**Product brief: electric macerator pump for boats, 12 V**

**Who and why**
- Owners of small cruising boats must empty a toilet holding tank at sea or to a shore station.
- They need one pump that chops the waste and pushes it through a small hose.

**Goals**
- Deliver 30 L/min against 0.2 bar, so that a 60-litre tank empties in two minutes.
- Prime itself from 1.5 m below once wetted.
- Let nothing thicker than 4 mm into the outlet hose.
- A stuck pump can be freed by hand with the hoses on.
- Where the pump hangs on hoses, its wearing parts can be renewed with hand tools while it stays screwed down.

**Must fit**
- Inlet: 38 mm hose, or directly into a 1 1/2 inch NPT tank fitting.
- Outlet: 25 mm (1 inch) hose.
- Supply: 12 V, 20 A fuse, switch in the boat.
- Floor or shelf, 5 mm screws, in either of two existing hole patterns: 78 x 46 mm or 91 x 51 mm (across x along the pump).

**Limits**
- Length 270 mm, width 155 mm, height 95 mm, without hoses.
- Mass 2.2 kg.

**Loads, duty and surroundings**
- Blocked outlet: 1.4 bar without leaking.
- Pull of 150 N on either hose, in any direction.
- Runs of up to five minutes.
- Sewage, tank chemicals, salt damp.
- Ignition protected to ISO 8846, since petrol may be near.

**Business**
- 20,000 a year.
- Factory cost below 50 euros; shop price about 180 euros.
- We are a marine pump maker with machining, assembly and test benches. Regular suppliers offer forging, casting, sheet metal, extrusion, plastics, rubber, plating, painting, electric motors and standard parts.

# The design

**What the tank and the boat ask for**

- Flow: 30 L/min at 0.2 bar is only 10 W of hydraulic work. Cutting and friction will set the motor.
- Blocked outlet: 1.4 bar in the whole head.
- Hose pull: 150 N at either spigot.
- Jam: I take 2 N·m at the shaft, several times the running torque.

**Design decisions**

1. **One motor, with cutter and pump in line on its shaft.** A 75 mm motor beside an 82 mm head is already 157 mm wide, over the 155 mm limit. Separate motors for cutting and pumping fail on mass: motor and shaft weigh 1.44 kg of a 2.0 kg pump, which leaves 0.2 kg for a second one. In line there is no coupling or gear to pay for.

2. **A flexible impeller.** A centrifugal wheel cannot draw air out of a 1.5 m suction hose. A diaphragm at 150 strokes a minute needs 200 cm³ a stroke, a 90 mm disc moving 31 mm. It also needs gearing down from the motor's speed, and fibres hold its valves open. Rubber vanes prime wet, need no valves and bend back under excess pressure. The price is that the pump must not run dry.

3. **A 50 mm bore, 22 mm between the end plates.** A cam narrows the radius from 25 to 20 mm between outlet and inlet. The upper limit is π(25² − 20²) × 22 = 15.6 cm³ a turn. The cam has its full lift at one point only, so I reckon with 14.7 cm³, or 41 L/min at 2,800 rpm. That leaves a quarter for leakage.

4. **Six nitrile vanes.** About 200° of the bore is closed between inlet groove and outlet port. At 60° spacing at least three vanes always seal in series; five vanes would at times leave two. The tips reach 25.7 mm, a squeeze of 0.7 mm, and the cam folds them by 5.7 mm. I estimate that three hold 0.8 bar, still to be tested.

5. **A cutter that shears against a comb.** A bare rotating blade lets long pieces slip past. Here three bronze arms sweep 0.9 mm above the front wear plate, and their prongs pass about 0.4 mm from five fixed teeth. All waste must go through six gaps, 3 mm wide at most. Together they open about 160 mm², so 30 L/min flows at 3.1 m/s. A 2 N·m jam puts 2,000 / 23.5 = 85 N on a tooth. Over 9.2 mm, on a root about 6.7 x 3 mm, that bends it to 80 MPa; with twist I estimate 104, against about 125 for the plastic. The root's corners are drawn sharp, and a notch factor of 125 / 104 = 1.2 uses that up: they need a radius and a new sum.

6. **The waste enters from outside the impeller.** A channel under the cutter chamber leads to a slot in the front plate. The slot starts at 26.75 mm radius, so no vane tip crosses its edge.

7. **Steel wear plates and a land through the gasket.** Two 1 mm stainless 316 plates take the rubbing at the impeller's ends. A land on the body stands 1 mm through its gasket and carries the front plate, so the paper hardly affects the end squeeze of 0.15 mm a side.

8. **A phenolic body.** Cast bronze would weigh about six times as much for the same volume and need far more machining, against both the mass limit and the 50 euros. Phenolic holds its shape under clamp load. Three brass inserts take the studs, because threads in phenolic would chip. Seal seat and motor socket are bored in one set-up, so the seal runs true to the motor's boss.

9. **One inlet housing for both connections.** A 38 mm spigot stands in front of a moulded 1 1/2 NPT thread; for a tank fitting the installer saws the spigot off. Two versions would need two moulds. Glass-filled PBT is tougher than phenolic where a thread is screwed home.

10. **Three M5 studs.** At 1.5 N·m each nut pulls 1,500 / (0.2 x 5) = 1.5 kN, 4.5 kN in all. Even over the full 82 mm disc, 1.4 bar pushes with only 739 N. Two unevenly spaced pegs let gaskets, plate and housing go on one way only.

11. **A leak must not reach the motor.** Behind the lip seal a rubber slinger throws off drips, and notches at the bottom let them out.

12. **A pressed steel foot.** It is 2 mm sheet, welded under the can, with four waisted slots that take both hole patterns; 1.5 mm would have no reserve against a pull on the hoses. The shaft's axis is 43 mm up, which leaves room for the saddle's bends and 2 mm under the head.

**How each piece is made at 20,000 a year**

- Inlet housing: injection moulded PBT-GF30. Side splits form thread and barb, and cores from both ends form the passage, so the bores are drafted and walls are mostly 3 to 4 mm.
- Pump body: transfer moulded round its inserts, with a side core for the outlet, then bored. Pockets thin the heavy places.
- Impeller: nitrile pressed and cured round its hub, in one section along the axis. Its length is held to ±0.2 mm and gauged.
- Hub: brass bar, turned, knurled and broached.
- Cutter: investment cast phosphor bronze, drilled, broached and ground underneath and round the prongs.
- Wear plates: blanked and pierced, deburred, passivated.
- Gaskets: 1 mm paper, both from one steel-rule die. Slinger: rubber sheet, cut likewise.
- Bracket: blanked, formed and pierced, painted after welding.

**Bought in**

- Motor: 12 V, 180 W, 2,800 rpm, permanent magnet, ignition protected, with thermal protector, stainless shaft and leads. Five-minute runs allow a closed can.
- Shaft seal 10 x 22 x 6 mm, pressure type, and its toothed retainer.
- M5 inserts, studs, washers and nuts; M4 body screws; M6 lock nut.

**Order of assembly**

1. The motor's maker welds the bracket to the bare can, paints both and builds the motor.
2. Push the slinger onto the shaft.
3. Press seal and retainer into the body from behind. Grease the seal, slide the body onto the motor's boss and fit two M4 screws at 1.2 N·m.
4. Set the studs with thread locker.
5. Lay in the small wear plate. Grease the impeller, twist it to fold the vanes and push it home.
6. Add gasket, large wear plate and gasket over the pegs.
7. Fit the cutter and its lock nut at 2 N·m.
8. Fit housing, washers and nuts at 1.5 N·m. Test for leaks, priming, flow and current.

**Check against the brief**

- Flow: 41 L/min displaced against 30 asked; delivery to be tested.
- Priming from 1.5 m: estimated at 2 m when wet; to be tested.
- Pieces: met, 3 mm at the widest gap against 4, but in thickness only. A soft strip can be longer.
- Freeing by hand: met, by a screwdriver slot in the shaft's rear end: a hand gives about 3 N·m on a large screwdriver, and the jam is taken as 2.
- Renewing wearing parts: met on hoses, from the front, after three nuts and the lock nut; the shaft seal also needs the two body screws out.
- Hoses: met, with shanks of 38 and 25.4 mm.
- Tank fitting: the thread has the 1 1/2 NPT form; the moulded thread is to be gauged.
- Hole patterns: met; the slots span 73 to 82 and 88 to 94 mm across. In the 78 mm pattern the screwdriver must lean a few degrees to pass the can.
- 20 A fuse: estimated 15 A, 18 A with the longest impeller and 19 A at high friction. To be tested, with little reserve. Both at once would add up to 15 + 3 + 4 = 22 A, a miss: the impeller's end squeeze or its length tolerance must come down.
- Size: met, 242 x 139 x 84 mm within 270 x 155 x 95.
- Mass: met, 2.0 kg against 2.2, if the motor's maker confirms its 1.35 kg.
- 1.4 bar: met by the estimate, and to be tested. The gasket is pressed least under the channel. Ridges 0.2 mm high on body and housing would press an estimated 7 MPa there, where the paper wants about 7.6. They are 0.3 mm high, which gives 7 x 0.3 / 0.2 = 10.5 MPa, 10.5 / 7.6 = 1.4 times what the paper wants, as the 7 is a guess. At that pressure all round, a ridge about 195 mm long and 0.7 mm wide takes 1.4 kN and the water at most 0.7 kN, of the nuts' 4.5 kN; tighter nuts would mostly load the land under the front plate.
- Hose pull: met by the estimate, and to be tested with 150 N on either hose, in any direction. The outlet's root sees under 5 MPa, where phenolic stands about 50, and the inlet's neck 150 x 69 / 3,300 = 3 MPa. A 150 N lift would bring a bracket of 1.5 mm sheet to its estimated yield beside a screw; the 2 mm sheet cuts the bending stress to (1.5 / 2)² = 0.56 of yield, for about 30 g more.
- Five-minute runs, salt and tank chemicals: to be tested.
- ISO 8846: specified for the motor; certificate to be obtained.
- Cost: not costed, so neither the 50 euros nor the shop price of 180 is shown; suppliers' prices must be added up before release. Direct drive, moulded head, one housing for two connections and blanked plates serve it.

Other weak spots: a stone struck at full speed can break a comb tooth, the bronze edges are not hardened, and the outlet port, about 165 mm², is narrower than the spigot's bore. A lost tooth leaves a gap of 3 + 2.8 + 3 = 8.8 mm, over the 4 mm allowed, so thicker teeth or a metal comb must be worked out. An endurance run has to show whether the cutter needs a harder alloy. The port is 11 mm high, for pieces of 3 mm.

design.py (build123d, millimetres) builds the pieces and their assembly, and ends with product, the parts list, where each made piece names the folder of its shop programs. Its other words: bodies: what moves as one, the first standing still; joins: how the copies of a body hold; joints: a tree, each at 0 in the pose drawn; flexible: thin and springy; cables: drawn only; order: each copy with the way it comes from, and how far; show: about six seconds of the product at work; stands: false if it is held, hung or bolted down; mounted: what a wall, door or bench holds; bends: pressed aside as the other moves; yearly: how many are made in a year; spec: the ratings, loads, sizes and flows of such a product; tolerances: datums, sizes and fits that matter, by piece.

FILE: design.py
"""Electric macerator pump, 12 V: a bronze cutter and a flexible impeller on one motor shaft."""
from math import cos, radians, sin, sqrt, tan

from build123d import *


# The head is built along z, toward the inlet, from the body's gasket face; angles count from +x toward the top.
AXIS_HEIGHT, HEAD_R = 43, 41
DRAFT, BORE_DRAFT = 1, 0.5
GASKET_T, PLATE_T = 1, 1
OPENING_R, OPENING_X, LAND_PLAY = 26.6, 22, 0.2  # the gaskets' opening, which the body's land fills
RIDGE_W, RIDGE_H, RIDGE_SET = 0.7, 0.3, 0.7  # a ridge on body and housing squeezes each gasket round its opening
HOUSING_Z = 2 * GASKET_T + PLATE_T
STUD_D, STUD_HOLE_D, STUD_CIRCLE_R, STUD_TIP, WASHER_T = 5, 5.5, 34.5, 18, 1
STUD_ANGLES = (90, 210, 330)
STUD_LENGTH, INSERT_D, INSERT_L, INSERT_THREAD_L = 25, 7, 12, 10
PEG_D, PEG_H, PEG_PLAY, PEG_ANGLES = 4, 3.3, 0.2, (186, 350)  # uneven pegs centre the housing and let the stack go on one way only

# Inlet housing, heights from its gasket face
FLANGE_T, LOBE_W, LOBE_H = 6, 38, 11.5
CHAMBER_R, CHAMBER_TOP = 27.8, 21  # leaves room for a 12.5 mm socket on each nut
NECK_R, NECK_START = 21.4, 30
THREAD_END, THREAD_START, SHOULDER_R = 39.5, 62.5, 20.6
NPT_R, NPT_SMALL_R, NPT_PITCH, NPT_TAPER = 48.26 / 2, 47.1 / 2, 25.4 / 11.5, 1 / 32  # 1 1/2-11.5 NPT, taper a side
NPT_FLAT, NPT_DEPTH, NPT_TURNS = 0.25, 1.57, 9.5
INLET_R, INLET_BARB_R, INLET_TIP_R, INLET_BORE_R = 19, 19.6, 18.4, 15  # for 38 mm hose
SPIGOT_START, BARB_START, HOUSING_L = 68.5, 94, 99
WALL, CHAMBER_BORE_R, NECK_BORE_R, CHANNEL_R = 3.2, 24.6, 18.6, 37
CHANNEL_W = LOBE_W - 2 * WALL
TEETH, TOOTH_T, TOOTH_GAP, TOOTH_END_R = 5, 2.8, 3, 30.5  # the comb across the channel's mouth
RELIEF_R, RELIEF_W, RELIEF_ANGLES = 33.5, 7, ((10, 72), (108, 170))  # pockets that thin the flange

# Pump body, depths from its gasket face
BODY_L, SEAM_DEPTH, SKIRT_L = 38, 7, 2.5
NOTCH_W, NOTCH_ANGLE = 6, 43
OUTLET_ANGLE, OUTLET_DEPTH, OUTLET_REACH = 186, 17, 84.5
OUTLET_R, OUTLET_BARB_R, OUTLET_END_R, OUTLET_BARB_L = 12.7, 14, 13.2, 8  # for 1 inch hose
OUTLET_TIP_R, OUTLET_LEAD = 12.1, 2  # lead-in for the hose
OUTLET_BORE_R, PORT_START, PORT_LAND = 9, 18, 2
BORE_R, BORE_DEPTH, BORE_EDGE = 25, 22, 0.3
CAM_R, CAM_LIFT, CAM_ANGLE = 28, 5, 243  # displaces 14.7 cm3 a turn, 41 L/min at 2800 rpm
FEED_R, FEED_W, FEED_DEPTH = 31, 8.5, 11  # the plate's slot and the body's inlet groove
SLOT_ANGLES, PORT_ANGLE, GROOVE_END = (252, 288), 275, 294
RAMP_ANGLE, RAMP_L = 77, 22  # the groove's outer wall runs into the bore at 20 degrees, past the cam
POCKET_R, POCKET_W = 31.5, 6
POCKETS = ((-10, 28, 5), (68, 96, 16), (112, 154, 5), (248, 334, 16))  # first and last angle, depth of the floor
BACK_R, BACK_DEPTH, SEAL_BOSS_R = 35, 29.5, 16
SEAL_D, SEAL_L, SEAL_DEPTH = 22, 6, 24  # DIN 3760 seat, H8, for a shaft seal 10 x 22 x 6
SOCKET_L, BORING_STOCK = 2.5, 0.3  # the socket for the motor's pilot is bored in line with the seat
LEAD_IN, LEAD_IN_ANGLE = 0.5, 20  # for the seal, on its seat and on the shaft
SCREW_D, SCREW_L, SCREW_SOCKET, SCREW_CIRCLE_R, SCREW_ANGLES = 4, 25, 10, 33.5, (48, 228)  # the motor's face holes
WELL_D = 8  # DIN 974 counterbore for the body screws' heads

# Motor and rotor
MOTOR_R, MOTOR_L, END_BELL_L = 37.5, 102, 2
MOTOR_Z = SKIRT_L - BODY_L
LEAD_X, LEAD_Y, LEAD_D = -18, -16, 3.5
PILOT_D, PILOT_H, PILOT_PLAY = 26, 2, 0.05  # the motor's turned, unpainted bearing boss centres the body
SHAFT_D, SHAFT_FLAT = 10, 4  # the flat's distance from the axis
COLLAR_D, COLLAR_L, COLLAR_DEPTH, END_PLAY = 14, 7, 3, 0.1
NOSE_D, NOSE_FLAT, NOSE_L = 6, 2.3, 19  # M6 with two flats
FIT = 0.06  # play of hub and cutter on the shaft
SLINGER_D, SLINGER_T, SLINGER_GAP = 18, 1, 1
HUB_D, HUB_L, HUB_EDGE, SLEEVE_D = 15, 20, 0.5, 22
RECESS_D, RECESS_DEPTH = 18, 2.4  # only a narrow ring of the sleeve rubs on each plate
VANES, VANE_ROOT_T, VANE_TIP_T, BEAD_D = 6, 4.3, 2.8, 4
TIP_SQUEEZE, END_SQUEEZE = 0.7, 0.15  # of the impeller against the bore and against each plate
IMPELLER_L = BORE_DEPTH + GASKET_T - PLATE_T + 2 * END_SQUEEZE
IMPELLER_Z = PLATE_T - BORE_DEPTH - END_SQUEEZE
HUB_Z = (IMPELLER_L - HUB_L) / 2
CUTTER_R, CUTTER_HUB_D, CUTTER_HUB_H = 23.5, 14, 10
COMB_GAP, PLATE_GAP = 0.4, 0.9  # of the cutter's prongs to the comb, and of its arms to the plate
ARMS, ARM_W, ARM_T, PRONG_H, EDGE_LAND = 3, 9, 4, 10, 0.2
CUTTER_Z = GASKET_T + PLATE_T + PLATE_GAP

# Bracket
BRACKET_W, BRACKET_L, BRACKET_T, BRACKET_CORNER_R, BRACKET_Y = 108, 76, 2, 7, 97
PAD_X, PAD_Y, PAD_STEP, FORM_R, FORM_MARGIN = 29, 14.5, 1, 1.2, 20
SADDLE_W, SADDLE_L, SADDLE_H, SADDLE_DRAFT, RIB_X, RIB_H = 57, 36, 5, 28, 22.5, 7.5
FOOT_SLOT_W, FOOT_SLOTS = 7, ((36.5, 41, 23), (44, 47, 25.5))  # from x, to x, y

UP = (Align.CENTER, Align.CENTER, Align.MIN)
DOWN = (Align.CENTER, Align.CENTER, Align.MAX)


def polar(r, angle):
    return r * cos(radians(angle)), r * sin(radians(angle))


def slope(length, angle=DRAFT):
    return length * tan(radians(angle))


LEAD_IN_L = LEAD_IN / tan(radians(LEAD_IN_ANGLE))
STUDS = [polar(STUD_CIRCLE_R, a) for a in STUD_ANGLES]
PEGS = [polar(STUD_CIRCLE_R, a) for a in PEG_ANGLES]
SCREWS = [polar(SCREW_CIRCLE_R, a) for a in SCREW_ANGLES]
OUTLET_PLANE = Plane((0, 0, -OUTLET_DEPTH), x_dir=(0, 0, 1), z_dir=(*polar(1, OUTLET_ANGLE), 0))


def turned(points, plane=Plane.XY):
    """A solid of revolution about the plane's normal, from (radius, height) corners."""
    with BuildPart() as part:
        with BuildSketch(Plane.XZ):
            Polygon(*points, align=None)
        revolve()
    return part.part.moved(plane.location)


def hub_bore():
    with BuildSketch() as section:
        Circle((SHAFT_D + FIT) / 2)
        with Locations((SHAFT_FLAT + FIT / 2, 0)):
            Rectangle(SHAFT_D, SHAFT_D, align=(Align.MIN, Align.CENTER), mode=Mode.SUBTRACT)
    return section.sketch


def nose_section(play=0.0):
    with BuildSketch() as section:
        Circle((NOSE_D + play) / 2)
        Rectangle(2 * NOSE_FLAT + play, 2 * NOSE_D, mode=Mode.INTERSECT)
    return section.sketch


def bore_outline(inset=0.0):
    """The round bore, narrowed between outlet and inlet by the cam that folds the vanes."""
    with BuildSketch() as bore:
        Circle(BORE_R - inset)
        with Locations(polar(BORE_R - CAM_LIFT - CAM_R, CAM_ANGLE)):
            Circle(CAM_R - inset, mode=Mode.INTERSECT)
    return bore.sketch


def arc_slot(radius, start, end, width):
    with BuildSketch() as slot:
        with BuildLine(mode=Mode.PRIVATE):
            arc = CenterArc((0, 0), radius, start, end - start)
        SlotArc(arc, width)
    return slot.sketch


def groove_outline():
    """The inlet groove: from behind the plate's slot to the bore, where the vanes leave the cam. It ends in a ramp for their tips."""
    width = FEED_W + 0.5
    with BuildSketch() as groove:
        with BuildLine(mode=Mode.PRIVATE) as path:
            arc = CenterArc((0, 0), FEED_R, SLOT_ANGLES[0], GROOVE_END - SLOT_ANGLES[0])
            PolarLine(arc @ 1, RAMP_L, RAMP_ANGLE)
        SlotArc(path.wire(), width)
        Polygon(polar(BORE_R / 2, PORT_ANGLE), polar(FEED_R, PORT_ANGLE), arc @ 1, polar(BORE_R / 2, 0), align=None)
        fillet(groove.vertices().sort_by_distance(polar(FEED_R - width / 2, PORT_ANGLE))[0], 1.5)
    return groove.sketch


def lobe_outline(width, reach, corner):
    """The channel under the cutter chamber, seen from the inlet."""
    with BuildSketch() as lobe:
        Rectangle(width, reach + 1, align=(Align.CENTER, Align.MAX))
        Circle(reach, mode=Mode.INTERSECT)
        fillet(lobe.vertices().filter_by(lambda v: v.Y < -1 and abs(v.X) > 1), corner)
    return lobe.sketch


def gasket_opening(grown=0.0):
    """Clear of bore, inlet groove and channel."""
    with BuildSketch() as opening:
        with Locations((-CHANNEL_W / 2 - grown, 0)):
            Rectangle(CHANNEL_W / 2 + OPENING_X + 2 * grown, HEAD_R, align=(Align.MIN, Align.MAX))
        Circle(CHANNEL_R + grown, mode=Mode.INTERSECT)
        Circle(OPENING_R + grown)
        outer = opening.vertices().filter_by(lambda v: Vector(v).length > CHANNEL_R - 1)
        fillet(outer, 3 + grown)
        fillet(opening.vertices().filter_by(lambda v: v.Y < -1 and Vector(v).length < OPENING_R + grown + 0.1), 3 - grown)
    return opening.sketch


def gasket_ridge(height):
    with BuildPart() as ridge:
        with BuildSketch():
            add(gasket_opening(RIDGE_SET + RIDGE_W))
            add(gasket_opening(RIDGE_SET), mode=Mode.SUBTRACT)
        extrude(amount=height)
    return ridge.part


def thread_r(z):
    return NPT_SMALL_R + (THREAD_START - z) * NPT_TAPER


def thread_ridge():
    """The right-handed, tapered 60 degree pipe thread, in half turns; each end sinks into the root over a quarter turn."""
    def section(turn):
        z = THREAD_END + (turn + 0.5) * NPT_PITCH
        sunk = (NPT_DEPTH + 0.05) * max(0, 1 - 4 * min(turn, NPT_TURNS - turn)) ** 2
        foot, crest = thread_r(z) - NPT_DEPTH - 0.05, min(thread_r(z), NPT_R)
        flank = [(r - sunk, NPT_FLAT / 2 + slope(thread_r(z) - r, 30)) for r in (foot, crest)]
        corners = [(r, -w) for r, w in flank] + flank[::-1]
        return Wire.make_polygon([(*polar(r, 360 * turn - 60), z + w) for r, w in corners])

    return [Solid.make_loft([section((half + k / 16) / 2) for k in range(17)]) for half in range(round(2 * NPT_TURNS))]


def housing_outside():
    """The inlet housing before it is hollowed."""
    with BuildPart() as outside:
        with BuildSketch(Plane.XZ) as profile:
            Polygon((0, 0), (HEAD_R, 0), (HEAD_R - slope(FLANGE_T), FLANGE_T), (CHAMBER_R + slope(CHAMBER_TOP - FLANGE_T), FLANGE_T),
                    (CHAMBER_R, CHAMBER_TOP), (NECK_R, NECK_START), (NECK_R, THREAD_END - 1), (thread_r(THREAD_END) - NPT_DEPTH, THREAD_END - 0.2),
                    (NPT_SMALL_R - NPT_DEPTH, THREAD_START + 0.2), (SHOULDER_R, THREAD_START + 0.3), (INLET_R, SPIGOT_START),
                    (INLET_R, BARB_START - 0.6), (INLET_BARB_R, BARB_START), (INLET_TIP_R, HOUSING_L), (0, HOUSING_L), align=None)
            fillet(profile.vertices().filter_by_position(Axis.Y, FLANGE_T, FLANGE_T), 1.4)
        revolve()
        with BuildPart() as lobe:
            extrude(lobe_outline(LOBE_W, HEAD_R, 6), LOBE_H, taper=DRAFT)
            fillet(lobe.edges().group_by(Axis.Z)[-1].filter_by(lambda e: e.center().Y < -1), 3.5)
        extrude(Pos(0, 0, FLANGE_T) * lobe_outline(LOBE_W + 3, HEAD_R - 2, 6), 1.5, taper=50)
        add(thread_ridge())
    return outside.part


def comb():
    """The fixed teeth that the prongs shear against. They run down the chamber's wall to just short of the plate; all waste passes between them."""
    foot, height = 0.1 - GASKET_T, CHAMBER_TOP + 3
    lean, r = slope(height, BORE_DRAFT), CUTTER_R + COMB_GAP + slope(PRONG_H, BORE_DRAFT)
    with BuildPart() as teeth:
        with BuildSketch(Plane.XZ):
            with Locations((0, foot)), GridLocations(TOOTH_T + TOOTH_GAP, 0, TEETH, 1):
                Trapezoid(TOOTH_T + 2 * lean, height, 90 - BORE_DRAFT, rotation=180, align=(Align.CENTER, Align.MAX))
        extrude(amount=HEAD_R)
        add(turned([(r, foot), (TOOTH_END_R, foot), (TOOTH_END_R + lean, foot + height), (r - lean, foot + height)]), mode=Mode.INTERSECT)
    return teeth.part


def housing_hollow():
    """Cutter chamber, neck, channel, holes for studs and pegs, and the pockets that thin the flange: all open to the gasket face."""
    with BuildPart() as hollow:
        with BuildSketch():
            add([arc_slot(RELIEF_R, *angles, RELIEF_W) for angles in RELIEF_ANGLES])
        extrude(amount=FLANGE_T - WALL, taper=DRAFT)
        fillet(hollow.edges().group_by(Axis.Z)[-1], 0.8)
        extrude(lobe_outline(CHANNEL_W, CHANNEL_R, 3), LOBE_H - WALL, taper=DRAFT)
        fillet(hollow.edges().group_by(Axis.Z)[-1].filter_by(lambda e: e.center().Y < -1), 1.5)
        add(turned([(0, 0), (CHAMBER_BORE_R + slope(CHAMBER_TOP - 1), 0), (CHAMBER_BORE_R, CHAMBER_TOP - 1), (NECK_BORE_R, NECK_START - 1.5),
                    (NECK_BORE_R - 0.4, THREAD_START - 4), (INLET_BORE_R, SPIGOT_START - 1), (0, SPIGOT_START - 1)]))
        add(comb(), mode=Mode.SUBTRACT)
        with Locations(*STUDS):
            Cylinder(STUD_HOLE_D / 2, FLANGE_T, align=UP)
        with Locations(*PEGS):
            Cylinder((PEG_D + PEG_PLAY) / 2, PEG_H + 0.3, align=UP)
    return hollow.part


def housing_proud():
    """What stands on the housing's gasket face: the feet of the teeth, and the ridge."""
    return [*comb().split(Plane.XY, Keep.BOTTOM), gasket_ridge(-RIDGE_H)]


def inlet_bore():
    return turned([(0, SPIGOT_START - 1), (INLET_BORE_R, SPIGOT_START - 1), (INLET_BORE_R + 0.3, HOUSING_L - 1.5),
                   (INLET_BORE_R + 1.2, HOUSING_L), (0, HOUSING_L)])


def make_inlet_housing():
    with BuildPart() as housing:
        add(housing_outside())
        add([housing_hollow(), inlet_bore()], mode=Mode.SUBTRACT)
        add(housing_proud())
    return housing.part


def body_front_hollow():
    """Bore and inlet groove, from the top of the land; the port's sill and the bore's mouth are eased for the vanes."""
    land = Pos(0, 0, GASKET_T)
    with BuildPart() as hollow:
        extrude(land * -bore_outline().face(), GASKET_T + BORE_DEPTH, taper=BORE_DRAFT)
        extrude(land * -groove_outline().face(), GASKET_T + FEED_DEPTH, taper=DRAFT)
        floor = hollow.edges().filter_by_position(Axis.Z, -FEED_DEPTH - 0.01, 0.01 - FEED_DEPTH)
        fillet(floor.sort_by_distance((0, 0, 0))[0], 1)
        extrude(land * -bore_outline(-BORE_EDGE).face(), 2 * BORE_EDGE, taper=45)
    return hollow.part


def body_back_hollow():
    """The motor's recess, the pockets that thin the wall, and the pilot's socket and the seal's seat before they are bored."""
    depth, boss_r = -MOTOR_Z - BACK_DEPTH, SCREW_D + 1.5
    seat_r, socket_r, mouth = SEAL_D / 2 - BORING_STOCK, PILOT_D / 2 - BORING_STOCK, MOTOR_Z + SOCKET_L
    with BuildPart() as hollow:
        with Locations((0, 0, MOTOR_Z)):
            Cone(BACK_R, BACK_R - slope(depth), depth, align=UP)
            Cone(SEAL_BOSS_R, SEAL_BOSS_R + slope(depth), depth, align=UP, mode=Mode.SUBTRACT)
            with Locations(*SCREWS):
                Cone(boss_r, boss_r + slope(depth), depth, align=UP, mode=Mode.SUBTRACT)
            Box(NOTCH_W, SEAL_BOSS_R + 2, SOCKET_L + 0.5, align=(Align.CENTER, Align.MAX, Align.MIN))  # drains the seal
        with Locations((0, 0, -BODY_L)):
            Cone(MOTOR_R + 0.45, MOTOR_R + 0.4, SKIRT_L, align=UP)
        for start, end, depth in POCKETS:
            with BuildSketch(Plane.XY.offset(-BACK_DEPTH)):
                add(arc_slot(POCKET_R, start, end, POCKET_W))
            extrude(amount=BACK_DEPTH - depth, taper=DRAFT)
        add(turned([(0, MOTOR_Z), (socket_r + slope(SOCKET_L), MOTOR_Z), (socket_r, mouth), (SEAL_D / 2 + LEAD_IN, mouth),
                    (seat_r + slope(SEAL_L), mouth + LEAD_IN_L + 0.5), (seat_r, -SEAL_DEPTH),
                    (SHAFT_D / 2 + 2, -SEAL_DEPTH), (SHAFT_D / 2 + 2, -BORE_DEPTH), (0, -BORE_DEPTH)]))
    return hollow.part


def outlet_bore():
    """The outlet's passage; its floor rises to the port, so that a land of the bore carries both ends of each vane."""
    mouth_r = OUTLET_BORE_R + slope(OUTLET_REACH - PORT_START, 0.6)
    sill, bottom = PLATE_T + PORT_LAND - BORE_DEPTH, -OUTLET_DEPTH - OUTLET_BORE_R - 1
    with BuildPart() as passage:
        add(turned([(0, PORT_START), (OUTLET_BORE_R, PORT_START), (mouth_r, OUTLET_REACH), (0, OUTLET_REACH)], OUTLET_PLANE))
        with BuildSketch(Plane.XZ.rotated((0, 0, OUTLET_ANGLE))):
            Polygon((0, bottom), (HEAD_R - 3, bottom), (BORE_R + 2, sill), (0, sill + 0.5), align=None)
        extrude(amount=OUTLET_R, both=True, mode=Mode.SUBTRACT)
    return passage.part


def body_moulding():
    """The pump body before it is bored, with the room of its inserts filled."""
    seam_r = HEAD_R - slope(OUTLET_DEPTH - SEAM_DEPTH)
    barb = OUTLET_REACH - OUTLET_BARB_L
    screw_hole = turned([(0, 0), (WELL_D / 2 + 0.2, 0), (WELL_D / 2, -OUTLET_DEPTH), (SCREW_D / 2 + 0.25, -OUTLET_DEPTH),
                         (SCREW_D / 2 + 0.45, MOTOR_Z), (0, MOTOR_Z)])
    r, top = PEG_D / 2, HOUSING_Z + PEG_H
    peg = turned([(0, 0), (r + slope(HOUSING_Z), 0), (r - slope(PEG_H - 0.5), top - 0.5), (r - 0.5, top), (0, top)])
    with BuildPart() as body:
        add(turned([(0, 0), (seam_r - 0.4, 0), (seam_r - 0.3, -SEAM_DEPTH), (seam_r, -SEAM_DEPTH), (HEAD_R, -OUTLET_DEPTH),
                    (HEAD_R - slope(BODY_L - OUTLET_DEPTH), -BODY_L), (0, -BODY_L)]))
        add(turned([(0, BORE_R), (OUTLET_R, BORE_R), (OUTLET_R, barb - 0.6), (OUTLET_BARB_R, barb),
                    (OUTLET_END_R, OUTLET_REACH - OUTLET_LEAD), (OUTLET_TIP_R, OUTLET_REACH), (0, OUTLET_REACH)], OUTLET_PLANE))
        extrude(gasket_opening(-LAND_PLAY), GASKET_T)  # the land carries bore and cam up to the plate
        add(gasket_ridge(RIDGE_H))
        with Locations(*PEGS):
            add(peg)
        add([body_front_hollow(), body_back_hollow(), outlet_bore()], mode=Mode.SUBTRACT)
        with Locations(*SCREWS):
            add(screw_hole, mode=Mode.SUBTRACT)
        with BuildSketch(Plane((*polar(HEAD_R, NOTCH_ANGLE), -BODY_L), x_dir=(0, 0, 1), z_dir=(*polar(1, NOTCH_ANGLE), 0))):
            RectangleRounded(2 * SKIRT_L, NOTCH_W, 0.8)
        extrude(amount=-5, mode=Mode.SUBTRACT)
        with Locations((0, 3 - HEAD_R, -BODY_L)):
            Box(NOTCH_W, 8, 2 * SKIRT_L, align=UP, mode=Mode.SUBTRACT)  # drain behind the seal
    return body.part


def insert_blank():
    r = INSERT_D / 2
    return turned([(0, 0), (r, 0), (r, -4), (r - 0.4, -4.4), (r - 0.4, -6.6), (r, -7), (r, -INSERT_L), (0, -INSERT_L)])


def make_insert():  # closed end, knurled and waisted
    with BuildPart() as insert:
        add(insert_blank())
        Hole(STUD_D / 2, INSERT_THREAD_L)
    return insert.part


def make_pump_body():
    with BuildPart() as body:
        add(body_moulding())
        with Locations(*STUDS):
            add(insert_blank(), mode=Mode.SUBTRACT)
        with Locations((0, 0, MOTOR_Z)):
            Cylinder(PILOT_D / 2, SOCKET_L, align=UP, mode=Mode.SUBTRACT)
            Cylinder(SEAL_D / 2, -MOTOR_Z - SEAL_DEPTH, align=UP, mode=Mode.SUBTRACT)
    return body.part


def clamped_disc(openings, thickness):
    """A gasket or plate of the head's diameter, on the studs and pegs."""
    with BuildPart() as disc:
        with BuildSketch():
            Circle(HEAD_R)
            add(openings, mode=Mode.SUBTRACT)
            with Locations(*STUDS):
                Circle(STUD_HOLE_D / 2, mode=Mode.SUBTRACT)
            with Locations(*PEGS):
                Circle(PEG_D / 2 + PEG_PLAY, mode=Mode.SUBTRACT)
        extrude(amount=thickness)
    return disc.part

def make_gasket():
    return clamped_disc(gasket_opening(), GASKET_T)


def make_large_wear_plate():
    return clamped_disc([Circle(SHAFT_D / 2 + 0.8), arc_slot(FEED_R, *SLOT_ANGLES, FEED_W)], PLATE_T)


def make_small_wear_plate():
    with BuildPart() as plate:
        with BuildSketch():
            add(bore_outline(0.35))
            Circle(SHAFT_D / 2 + 1, mode=Mode.SUBTRACT)
        extrude(amount=PLATE_T)
    return plate.part

def hub_blank():
    with BuildPart() as blank:
        Cylinder(HUB_D / 2, HUB_L, align=UP)
        chamfer(blank.edges().filter_by(GeomType.CIRCLE), HUB_EDGE)
    return blank.part


def make_impeller_hub():  # knurled and bonded to the rubber
    with BuildPart() as hub:
        add(hub_blank())
        extrude(hub_bore(), HUB_L, mode=Mode.SUBTRACT)
    return hub.part


def make_impeller():  # drawn as moulded: the cam folds the vanes that lie on it
    bead = BORE_R + TIP_SQUEEZE - BEAD_D / 2
    with BuildPart() as impeller:
        with BuildSketch() as section:
            Circle(SLEEVE_D / 2)
            with PolarLocations(0, VANES):
                Polygon((HUB_D / 2, -VANE_ROOT_T / 2), (bead, -VANE_TIP_T / 2), (bead, VANE_TIP_T / 2), (HUB_D / 2, VANE_ROOT_T / 2), align=None)
            fillet(section.vertices().filter_by(lambda v: Vector(v).length < SLEEVE_D / 2 + 0.1), 2)
            with PolarLocations(bead, VANES):
                Circle(BEAD_D / 2)
            Circle(HUB_D / 2, mode=Mode.SUBTRACT)
        extrude(amount=IMPELLER_L)
        with Locations(Plane.XY, -Plane.XY.offset(IMPELLER_L)):
            Cone(RECESS_D / 2 + 0.2, RECESS_D / 2, RECESS_DEPTH, align=UP, mode=Mode.SUBTRACT)
    return impeller.part


def cutter_casting(stock=0.0):
    """Three arms that sweep the plate, each with a prong that sweeps the comb; the leading edges are bevelled."""
    reach, edge, root = CUTTER_R + stock, ARM_W / 2, CUTTER_R - ARM_T
    tip = sqrt(CUTTER_R ** 2 - edge ** 2) - EDGE_LAND
    with BuildPart() as arm:
        with BuildSketch(Plane.YZ):
            Polygon((-edge, 0), (edge, 0), (edge, EDGE_LAND), (edge - ARM_T, ARM_T), (-edge, ARM_T), align=None)
        extrude(amount=reach)
        with BuildSketch():
            Polygon((root, -edge), (reach, -edge), (reach, edge), (tip, edge), (root, edge - ARM_T), align=None)
        extrude(amount=PRONG_H)
        Cylinder(reach, PRONG_H, align=UP, mode=Mode.INTERSECT)
    with BuildPart() as casting:
        Cylinder(CUTTER_HUB_D / 2, CUTTER_HUB_H, align=UP)
        with PolarLocations(0, ARMS):
            add(arm.part)
    return casting.part


def make_cutter():
    with BuildPart() as cutter:
        add(cutter_casting())
        extrude(nose_section(FIT), CUTTER_HUB_H, mode=Mode.SUBTRACT)
    return cutter.part


def make_slinger():  # stretched over the shaft
    with BuildPart() as slinger:
        Cylinder(SLINGER_D / 2, SLINGER_T, align=UP)
        Hole(SHAFT_D / 2 - 0.2)
    return slinger.part


def bracket_relief(t):
    """All that lies under the bracket's lower face (t = 0) or upper face: corner pads, a raised cross, and a ribbed saddle for the motor."""
    convex, concave = FORM_R + t, FORM_R + BRACKET_T - t
    level, floor, crest = PAD_STEP + t, SADDLE_H + t, RIB_H + t
    grown, rib, pad = slope(t, (90 - SADDLE_DRAFT) / 2), RIB_X - slope(t, 22.5), slope(t, 15)
    with BuildPart() as saddle:
        with BuildSketch(Plane.XZ) as section:
            Polygon((0, level), (SADDLE_W, level), (SADDLE_W, crest), (rib, crest), (rib - crest + floor, floor), (0, floor), align=None)
            mirror(about=Plane.YZ)
            with Locations((0, AXIS_HEIGHT)):
                Circle(MOTOR_R + BRACKET_T - t, mode=Mode.SUBTRACT)
            corners = section.vertices().filter_by_position(Axis.X, -RIB_X - 1, RIB_X + 1).group_by(lambda v: round(abs(v.X), 1))
            fillet(corners[-3] + corners[-1], convex)
            fillet(section.vertices().filter_by(lambda v: abs(abs(v.X) - rib + crest - floor) < 0.01), concave)
        extrude(amount=SADDLE_L, both=True)
        with BuildSketch(Plane.XY.offset(level)):
            RectangleRounded(SADDLE_W + 2 * grown, SADDLE_L + 2 * grown, 6 + grown)
        extrude(amount=RIB_H, taper=SADDLE_DRAFT, mode=Mode.INTERSECT)
        crown = saddle.edges().filter_by(lambda e: e.bounding_box().min.Z > level + 1)
        fillet(crown - crown.filter_by(Axis.Y).filter_by_position(Axis.X, -RIB_X - 2, RIB_X + 2), convex)
        with Locations((0, 0, level)):
            Box(BRACKET_W + FORM_MARGIN, BRACKET_L + FORM_MARGIN, level + 10, align=DOWN)
        fillet(saddle.faces().filter_by(Plane.XY).sort_by(Axis.Z)[1].inner_wires()[0].edges(), concave)
    with BuildPart() as steps:
        with Locations((0, 0, level)):
            Box(BRACKET_W + FORM_MARGIN, BRACKET_L + FORM_MARGIN, level + 10, align=DOWN)
        with BuildSketch(Plane.XY.offset(level)):
            with GridLocations(2 * PAD_X + BRACKET_L, 2 * PAD_Y + BRACKET_L, 2, 2):
                RectangleRounded(BRACKET_L - 2 * pad, BRACKET_L - 2 * pad, 6 - pad)
        extrude(amount=-PAD_STEP, taper=60, mode=Mode.SUBTRACT)
        for height, radius in ((level, convex), (t, concave)):
            ridges = steps.edges().filter_by(Plane.XY).filter_by_position(Axis.Z, height - 0.01, height + 0.01)
            fillet(ridges.filter_by(lambda e: abs(e.center().X) < BRACKET_W / 2 and abs(e.center().Y) < BRACKET_L / 2), radius)
        add(saddle.part.split(Plane.XY.offset(level)))
    return steps.part


def foot_slots():
    """Four waisted slots, each for two hole patterns."""
    with BuildSketch() as slot:
        for start, end, y in FOOT_SLOTS:
            with Locations(((start + end) / 2, y)):
                SlotCenterToCenter(end - start, FOOT_SLOT_W)
        fillet(slot.vertices().sort_by_distance(slot.face().center())[:2], 3)
        mirror(about=Plane.YZ)
        mirror(about=Plane.XZ)
    return slot.sketch


def make_bracket():
    with BuildPart() as bracket:
        with BuildSketch():
            RectangleRounded(BRACKET_W, BRACKET_L, BRACKET_CORNER_R)
            add(foot_slots(), mode=Mode.SUBTRACT)
        extrude(amount=2 * RIB_H)
        add(bracket_relief(BRACKET_T), mode=Mode.INTERSECT)
        add(bracket_relief(0), mode=Mode.SUBTRACT)
    return bracket.part


def make_motor():
    """From its front face backward."""
    seam = END_BELL_L - MOTOR_L
    with BuildPart() as motor:
        add(turned([(0, 0), (MOTOR_R - 0.5, 0), (MOTOR_R, -0.5), (MOTOR_R, seam + 0.3), (MOTOR_R - 0.4, seam), (MOTOR_R, seam - 0.3),
                    (MOTOR_R, 0.6 - MOTOR_L), (MOTOR_R - 0.6, -MOTOR_L), (0, -MOTOR_L)]))
        Cylinder((PILOT_D - PILOT_PLAY) / 2, PILOT_H, align=UP)
        chamfer(motor.edges().group_by(Axis.Z)[-1], 0.3)
        Hole(SHAFT_D / 2 + 0.03)
        with Locations(*SCREWS):
            Hole(SCREW_D / 2, SCREW_SOCKET)  # M4
        with Locations((0, 0, END_PLAY / 2 - COLLAR_DEPTH)):
            Cylinder(COLLAR_D / 2 + 0.03, COLLAR_L + END_PLAY, align=DOWN, mode=Mode.SUBTRACT)
        with Locations((LEAD_X, LEAD_Y, -MOTOR_L)):
            Cylinder(6, 2, align=DOWN)  # grommet of the leads
    return motor.part


def make_motor_shaft():
    """From the cutter's shoulder: M6 nose, flats for cutter and impeller, lead-ins for the seal's lip, a screwdriver slot at the rear."""
    r, length, flat_end = SHAFT_D / 2, CUTTER_Z - MOTOR_Z + MOTOR_L, IMPELLER_Z + HUB_Z - CUTTER_Z - 0.5
    with BuildPart() as shaft:
        add(turned([(0, 0), (r - LEAD_IN, 0), (r, -LEAD_IN_L), (r, -length), (0, -length)]))
        with BuildSketch(Plane.XZ):
            Polygon((SHAFT_FLAT, 0), (SHAFT_FLAT, flat_end), (SHAFT_FLAT + slope(5, LEAD_IN_ANGLE), flat_end - 5), (SHAFT_D, 0), align=None)
        extrude(amount=r, both=True, mode=Mode.SUBTRACT)
        extrude(nose_section(), NOSE_L)
        with Locations((0, 0, MOTOR_L - length - COLLAR_DEPTH)):
            Cylinder(COLLAR_D / 2, COLLAR_L, align=DOWN)
        with Locations((0, 0, -length)):
            Box(SHAFT_D, 1.2, 2.5, align=UP, mode=Mode.SUBTRACT)
    return shaft.part


def make_shaft_seal():  # open side toward the impeller
    r, lip = SEAL_D / 2 + 0.1, SHAFT_D / 2 - 0.2
    return turned([(r, 0), (r, SEAL_L), (r - 1.8, SEAL_L), (r - 1.8, 1.8), (lip + 2.4, 1.8), (lip + 2.4, SEAL_L - 0.7), (lip + 0.8, SEAL_L - 0.7),
                   (lip, SEAL_L - 1.5), (lip, SEAL_L - 2), (lip + 1, 1.5), (lip + 1, 0)])


def make_seal_retainer():  # its teeth spring into the seal bore
    with BuildPart() as ring:
        with BuildSketch():
            Circle(SEAL_D / 2 + 0.1)
            Circle(SEAL_D / 2 - 4, mode=Mode.SUBTRACT)
            with PolarLocations(SEAL_D / 2, 8):
                Circle(2, mode=Mode.SUBTRACT)
        extrude(amount=-0.4)
    return ring.part


def make_stud():
    with BuildPart() as stud:
        Cylinder(STUD_D / 2, STUD_LENGTH, align=DOWN)
        chamfer(stud.edges().filter_by(GeomType.CIRCLE), 0.5)
    return stud.part


def make_washer():
    with BuildPart() as washer:
        Cylinder(STUD_D, WASHER_T, align=UP)
        Hole(2.65)
    return washer.part


def make_nut(thread, flats, height, collar=0.0):
    with BuildPart() as nut:
        with BuildSketch():
            RegularPolygon(flats / 2, 6, major_radius=False)
        extrude(amount=height - collar)
        add(turned([(0, 0), (flats / 2, 0), (flats / 2 + 1, 0.6), (flats / 2 + 1, height - collar - 0.6),
                    (flats / 2, height - collar), (0, height - collar)]), mode=Mode.INTERSECT)
        Cylinder(flats / 2 - 0.2, height, align=UP)
        Hole(thread / 2)
    return nut.part


def make_body_screw():
    with BuildPart() as screw:
        Cylinder(SCREW_D / 2, SCREW_L, align=DOWN)
        Cylinder(3.5, SCREW_D, align=UP)
        with BuildSketch(Plane.XY.offset(SCREW_D)):
            RegularPolygon(1.5, 6, major_radius=False)
        extrude(amount=-2.2, mode=Mode.SUBTRACT)
    return screw.part


def head(z, x=0, y=0):
    """A place on the pump's axis, which lies along y with the inlet toward -y."""
    return Pos(0, 0, AXIS_HEIGHT) * Rot(90, 0, 0) * Pos(x, y, z)


def point(z, x=0, y=0):
    return list(head(z, x, y).position)


if __name__ == "__main__":
    insert, stud, washer, nut, body_screw = make_insert(), make_stud(), make_washer(), make_nut(STUD_D, 8, 4.7), make_body_screw()
    gasket = make_gasket()
    assembly = Compound(children=[
        Pos(0, BRACKET_Y, 0) * make_bracket(),  # Bracket-1
        head(MOTOR_Z) * make_motor(),  # Motor-1
        head(CUTTER_Z) * make_motor_shaft(),  # Motor shaft-1
        head(MOTOR_Z + PILOT_H + SLINGER_GAP) * make_slinger(),  # Slinger-1
        head(0) * make_pump_body(),  # Pump body-1
        *[head(0, *at) * insert for at in STUDS],  # Insert
        *[head(-OUTLET_DEPTH, *at) * body_screw for at in SCREWS],  # Body screw
        head(-SEAL_DEPTH - SEAL_L) * make_shaft_seal(),  # Shaft seal-1
        head(-SEAL_DEPTH - SEAL_L) * make_seal_retainer(),  # Seal retainer-1
        head(-BORE_DEPTH) * make_small_wear_plate(),  # Small wear plate-1
        head(IMPELLER_Z) * make_impeller(),  # Impeller-1
        head(IMPELLER_Z + HUB_Z) * make_impeller_hub(),  # Impeller hub-1
        head(0) * gasket,  # Body gasket-1
        head(GASKET_T) * make_large_wear_plate(),  # Large wear plate-1
        head(GASKET_T + PLATE_T) * gasket,  # Housing gasket-1
        head(CUTTER_Z) * make_cutter(),  # Cutter-1
        head(CUTTER_Z + CUTTER_HUB_H) * make_nut(NOSE_D, 10, 7, 1.8),  # Lock nut-1
        head(HOUSING_Z) * make_inlet_housing(),  # Inlet housing-1
        *[head(STUD_TIP, *at) * stud for at in STUDS],  # Stud
        *[head(HOUSING_Z + FLANGE_T, *at) * washer for at in STUDS],  # Washer
        *[head(HOUSING_Z + FLANGE_T + WASHER_T, *at) * nut for at in STUDS],  # Nut
    ])

STEEL = {"material": "stainless steel 316", "finish": "stainless steel"}
MOTOR = "permanent magnet DC motor 12 V 180 W 2800 rpm anticlockwise, ignition protected, with thermal protector, stainless shaft and two leads"
FRONT = [0, -1, 0]
REAR = MOTOR_Z - MOTOR_L
CELL_R = (SLEEVE_D / 2 + BORE_R) / 2


def copies(name, count):
    return [f"{name}-{k + 1}" for k in range(count)]


def lead(colour, x):
    return {"d": LEAD_D, "finish": f"{colour} rubber", "through": [
        ["frame", point(REAR - 2, x, LEAD_Y), [0, 1, 0]], ["frame", point(REAR - 60, x - 35, LEAD_D / 2 - AXIS_HEIGHT), [-1, 1, 0]]]}


product = {
    "name": "Electric macerator pump",
    "yearly": 20000,
    "pieces": {
        "Inlet housing": {"folder": "inlet_housing", "material": "PBT-GF30", "finish": "black plastic"},
        "Pump body": {"folder": "pump_body", "material": "bakelite", "finish": "black plastic"},
        "Impeller": {"folder": "impeller", "material": "rubber NBR", "finish": "black rubber"},
        "Impeller hub": {"folder": "impeller_hub", "material": "brass C360", "finish": "brass"},
        "Cutter": {"folder": "cutter", "material": "phosphor bronze", "finish": "bronze"},
        "Large wear plate": {"folder": "large_wear_plate", **STEEL},
        "Small wear plate": {"folder": "small_wear_plate", **STEEL},
        "Body gasket": {"folder": "gasket", "material": "card", "finish": "white paper"},
        "Housing gasket": {"folder": "gasket", "material": "card", "finish": "white paper"},  # the same paper and die
        "Slinger": {"folder": "slinger", "material": "rubber NBR", "finish": "black rubber"},
        "Bracket": {"folder": "bracket", "material": "mild steel S235", "finish": "black paint"},
        # The motor's grams take in its armature, and its material is that of the can
        "Motor": {"bought": MOTOR, "material": "mild steel S235", "finish": "black paint", "grams": 1350, "threads": [
            {"male": False, "d": SCREW_D, "pitch": 0.7, "from": [x, y, 0], "to": [x, y, -SCREW_SOCKET]} for x, y in SCREWS]},
        "Motor shaft": {"bought": MOTOR, **STEEL, "grams": 92, "threads": [
            {"male": True, "d": NOSE_D, "pitch": 1, "from": [0, 0, CUTTER_HUB_H - 1.5], "to": [0, 0, NOSE_L]}]},
        "Shaft seal": {"bought": f"radial shaft seal {SHAFT_D} x {SEAL_D} x {SEAL_L} NBR, pressure type for 3 bar at 3000 rpm, stainless spring",
                       "material": "rubber NBR", "finish": "black rubber", "grams": 3},
        "Seal retainer": {"bought": "push-in toothed retaining ring for a 22 mm bore", "material": "stainless spring steel 301", "finish": "stainless steel", "grams": 0.6, "flexible": True},
        "Insert": {"bought": f"moulded-in threaded insert M5, {INSERT_D} x {INSERT_L}, closed end", "material": "brass C360", "finish": "brass", "grams": 2,
                   "threads": [{"male": False, "d": STUD_D, "pitch": 0.8, "from": [0, 0, 0], "to": [0, 0, -INSERT_THREAD_L]}]},
        "Body screw": {"bought": f"ISO4762 M{SCREW_D}x{SCREW_L}", **STEEL},  # 1.2 N m, with thread locker
        "Stud": {"bought": f"ROD M{STUD_D}x{STUD_LENGTH}", **STEEL},  # set with thread locker
        "Washer": {"bought": "ISO7089 M5", **STEEL},
        "Nut": {"bought": "ISO4032 M5", **STEEL},  # 1.5 N m, with thread locker
        "Lock nut": {"bought": "ISO7040 M6", **STEEL},  # 2 N m
    },
    # The impeller's length sets its end squeeze: ISO 3302-1 class M1, and each one is gauged
    "tolerances": {"Impeller": {"datums": [[CELL_R, 0, 0]], "features": [{"at": [CELL_R, 0, IMPELLER_L], "place": 0.2}]}},
    "bodies": {"frame": ["Motor-1"], "rotor": ["Motor shaft-1", "Slinger-1", "Impeller hub-1", "Impeller-1", "Cutter-1", "Lock nut-1"]},
    "joins": [
        ["Bracket-1", "Motor-1", "weld"],  # spot welds in the saddle
        *[["Pump body-1", insert, "overmould"] for insert in copies("Insert", len(STUDS))],
        ["Impeller-1", "Impeller hub-1", "overmould"],
        ["Slinger-1", "Motor shaft-1", "press"],
        ["Shaft seal-1", "Pump body-1", "press"],
        ["Seal retainer-1", "Pump body-1", "clamp"],  # its sprung teeth bite outward into the bore
    ],
    "joints": [{"name": "run", "type": "hinge", "on": "frame", "moves": "rotor", "at": point(0), "axis": FRONT}],
    "bends": [["Impeller-1", "Pump body-1"]],
    "cables": [lead("red", LEAD_X - 2), lead("black", LEAD_X + 2)],  # cut short of the boat's switch and 20 A fuse
    "order": [
        {"put": ["Motor-1", "Motor shaft-1"]},
        # The motor's maker welds the bracket to the bare can and paints both before the motor is built
        {"put": ["Bracket-1"], "from": [0, 0, -1], "travel": 20},
        {"put": ["Slinger-1"], "from": FRONT, "travel": 60},
        {"group": "body", "steps": [
            {"put": copies("Insert", len(STUDS))},
            {"put": ["Pump body-1"], "from": [0, 1, 0], "travel": 20},  # moulded round the inserts
            {"put": ["Shaft seal-1"], "from": [0, 1, 0], "travel": 20},
            {"put": ["Seal retainer-1"], "from": [0, 1, 0], "travel": 20}]},
        {"put": ["@body"], "from": FRONT, "travel": 70},  # seal and shaft greased
        {"put": copies("Body screw", len(SCREWS)), "from": FRONT, "travel": 50},
        {"put": copies("Stud", len(STUDS)), "from": FRONT, "travel": 15},
        {"put": ["Small wear plate-1"], "from": FRONT, "travel": 50},
        {"group": "impeller", "steps": [
            {"put": ["Impeller hub-1"]},
            {"put": ["Impeller-1"], "from": FRONT, "travel": 30}]},  # moulded round the hub
        {"put": ["@impeller"], "from": FRONT, "travel": 50},  # coated with silicone grease, and twisted as it goes in to fold the vanes
        {"put": ["Body gasket-1"], "from": FRONT, "travel": 25},
        {"put": ["Large wear plate-1"], "from": FRONT, "travel": 25},
        {"put": ["Housing gasket-1"], "from": FRONT, "travel": 25},
        {"put": ["Cutter-1"], "from": FRONT, "travel": 25},
        {"put": ["Lock nut-1"], "from": FRONT, "travel": 20},
        {"put": ["Inlet housing-1"], "from": FRONT, "travel": 30},
        {"put": copies("Washer", len(STUDS)), "from": FRONT, "travel": 15},
        {"put": copies("Nut", len(STUDS)), "from": FRONT, "travel": 15},
    ],
    "show": [{"move": {"run": 180}, "seconds": 1.5}, {"move": {"run": 2160}, "seconds": 4.5, "steady": True}],
    "stands": False,
    "mounted": ["Bracket-1"],
    "spec": {
        "volts": 12, "watts": 180, "grams": 1970, "size": [None, None, 84],
        "mates": [["Inlet housing-1", "1 1/2 NPT"]],
        "loads": [{"joint": "run", "newton_metres": 2},  # stalled on a jam; it runs at 0.4
                  {"in": "Pump body-1", "bar": 1.4},
                  {"on": "Inlet housing-1", "newtons": 150, "way": [1, 0, 0], "at": point(HOUSING_Z + SPIGOT_START)},
                  {"on": "Pump body-1", "newtons": 150, "way": [0, 0, 1], "at": point(-OUTLET_DEPTH, *polar(OUTLET_REACH - OUTLET_BARB_L, OUTLET_ANGLE))}],
        # One flow, given as its suction and delivery passages: the closed cells between the vanes carry it across
        "flows": [{"of": "water", "bar": 1.4, "in": point(HOUSING_Z + HOUSING_L - 3), "out": point(-FEED_DEPTH / 2, *polar(CELL_R, PORT_ANGLE + 10))},
                  {"of": "water", "bar": 1.4, "in": point(-FEED_DEPTH, *polar(CELL_R, OUTLET_ANGLE + 15)),
                   "out": point(-OUTLET_DEPTH, *polar(OUTLET_REACH - 3, OUTLET_ANGLE))}],
    },
}
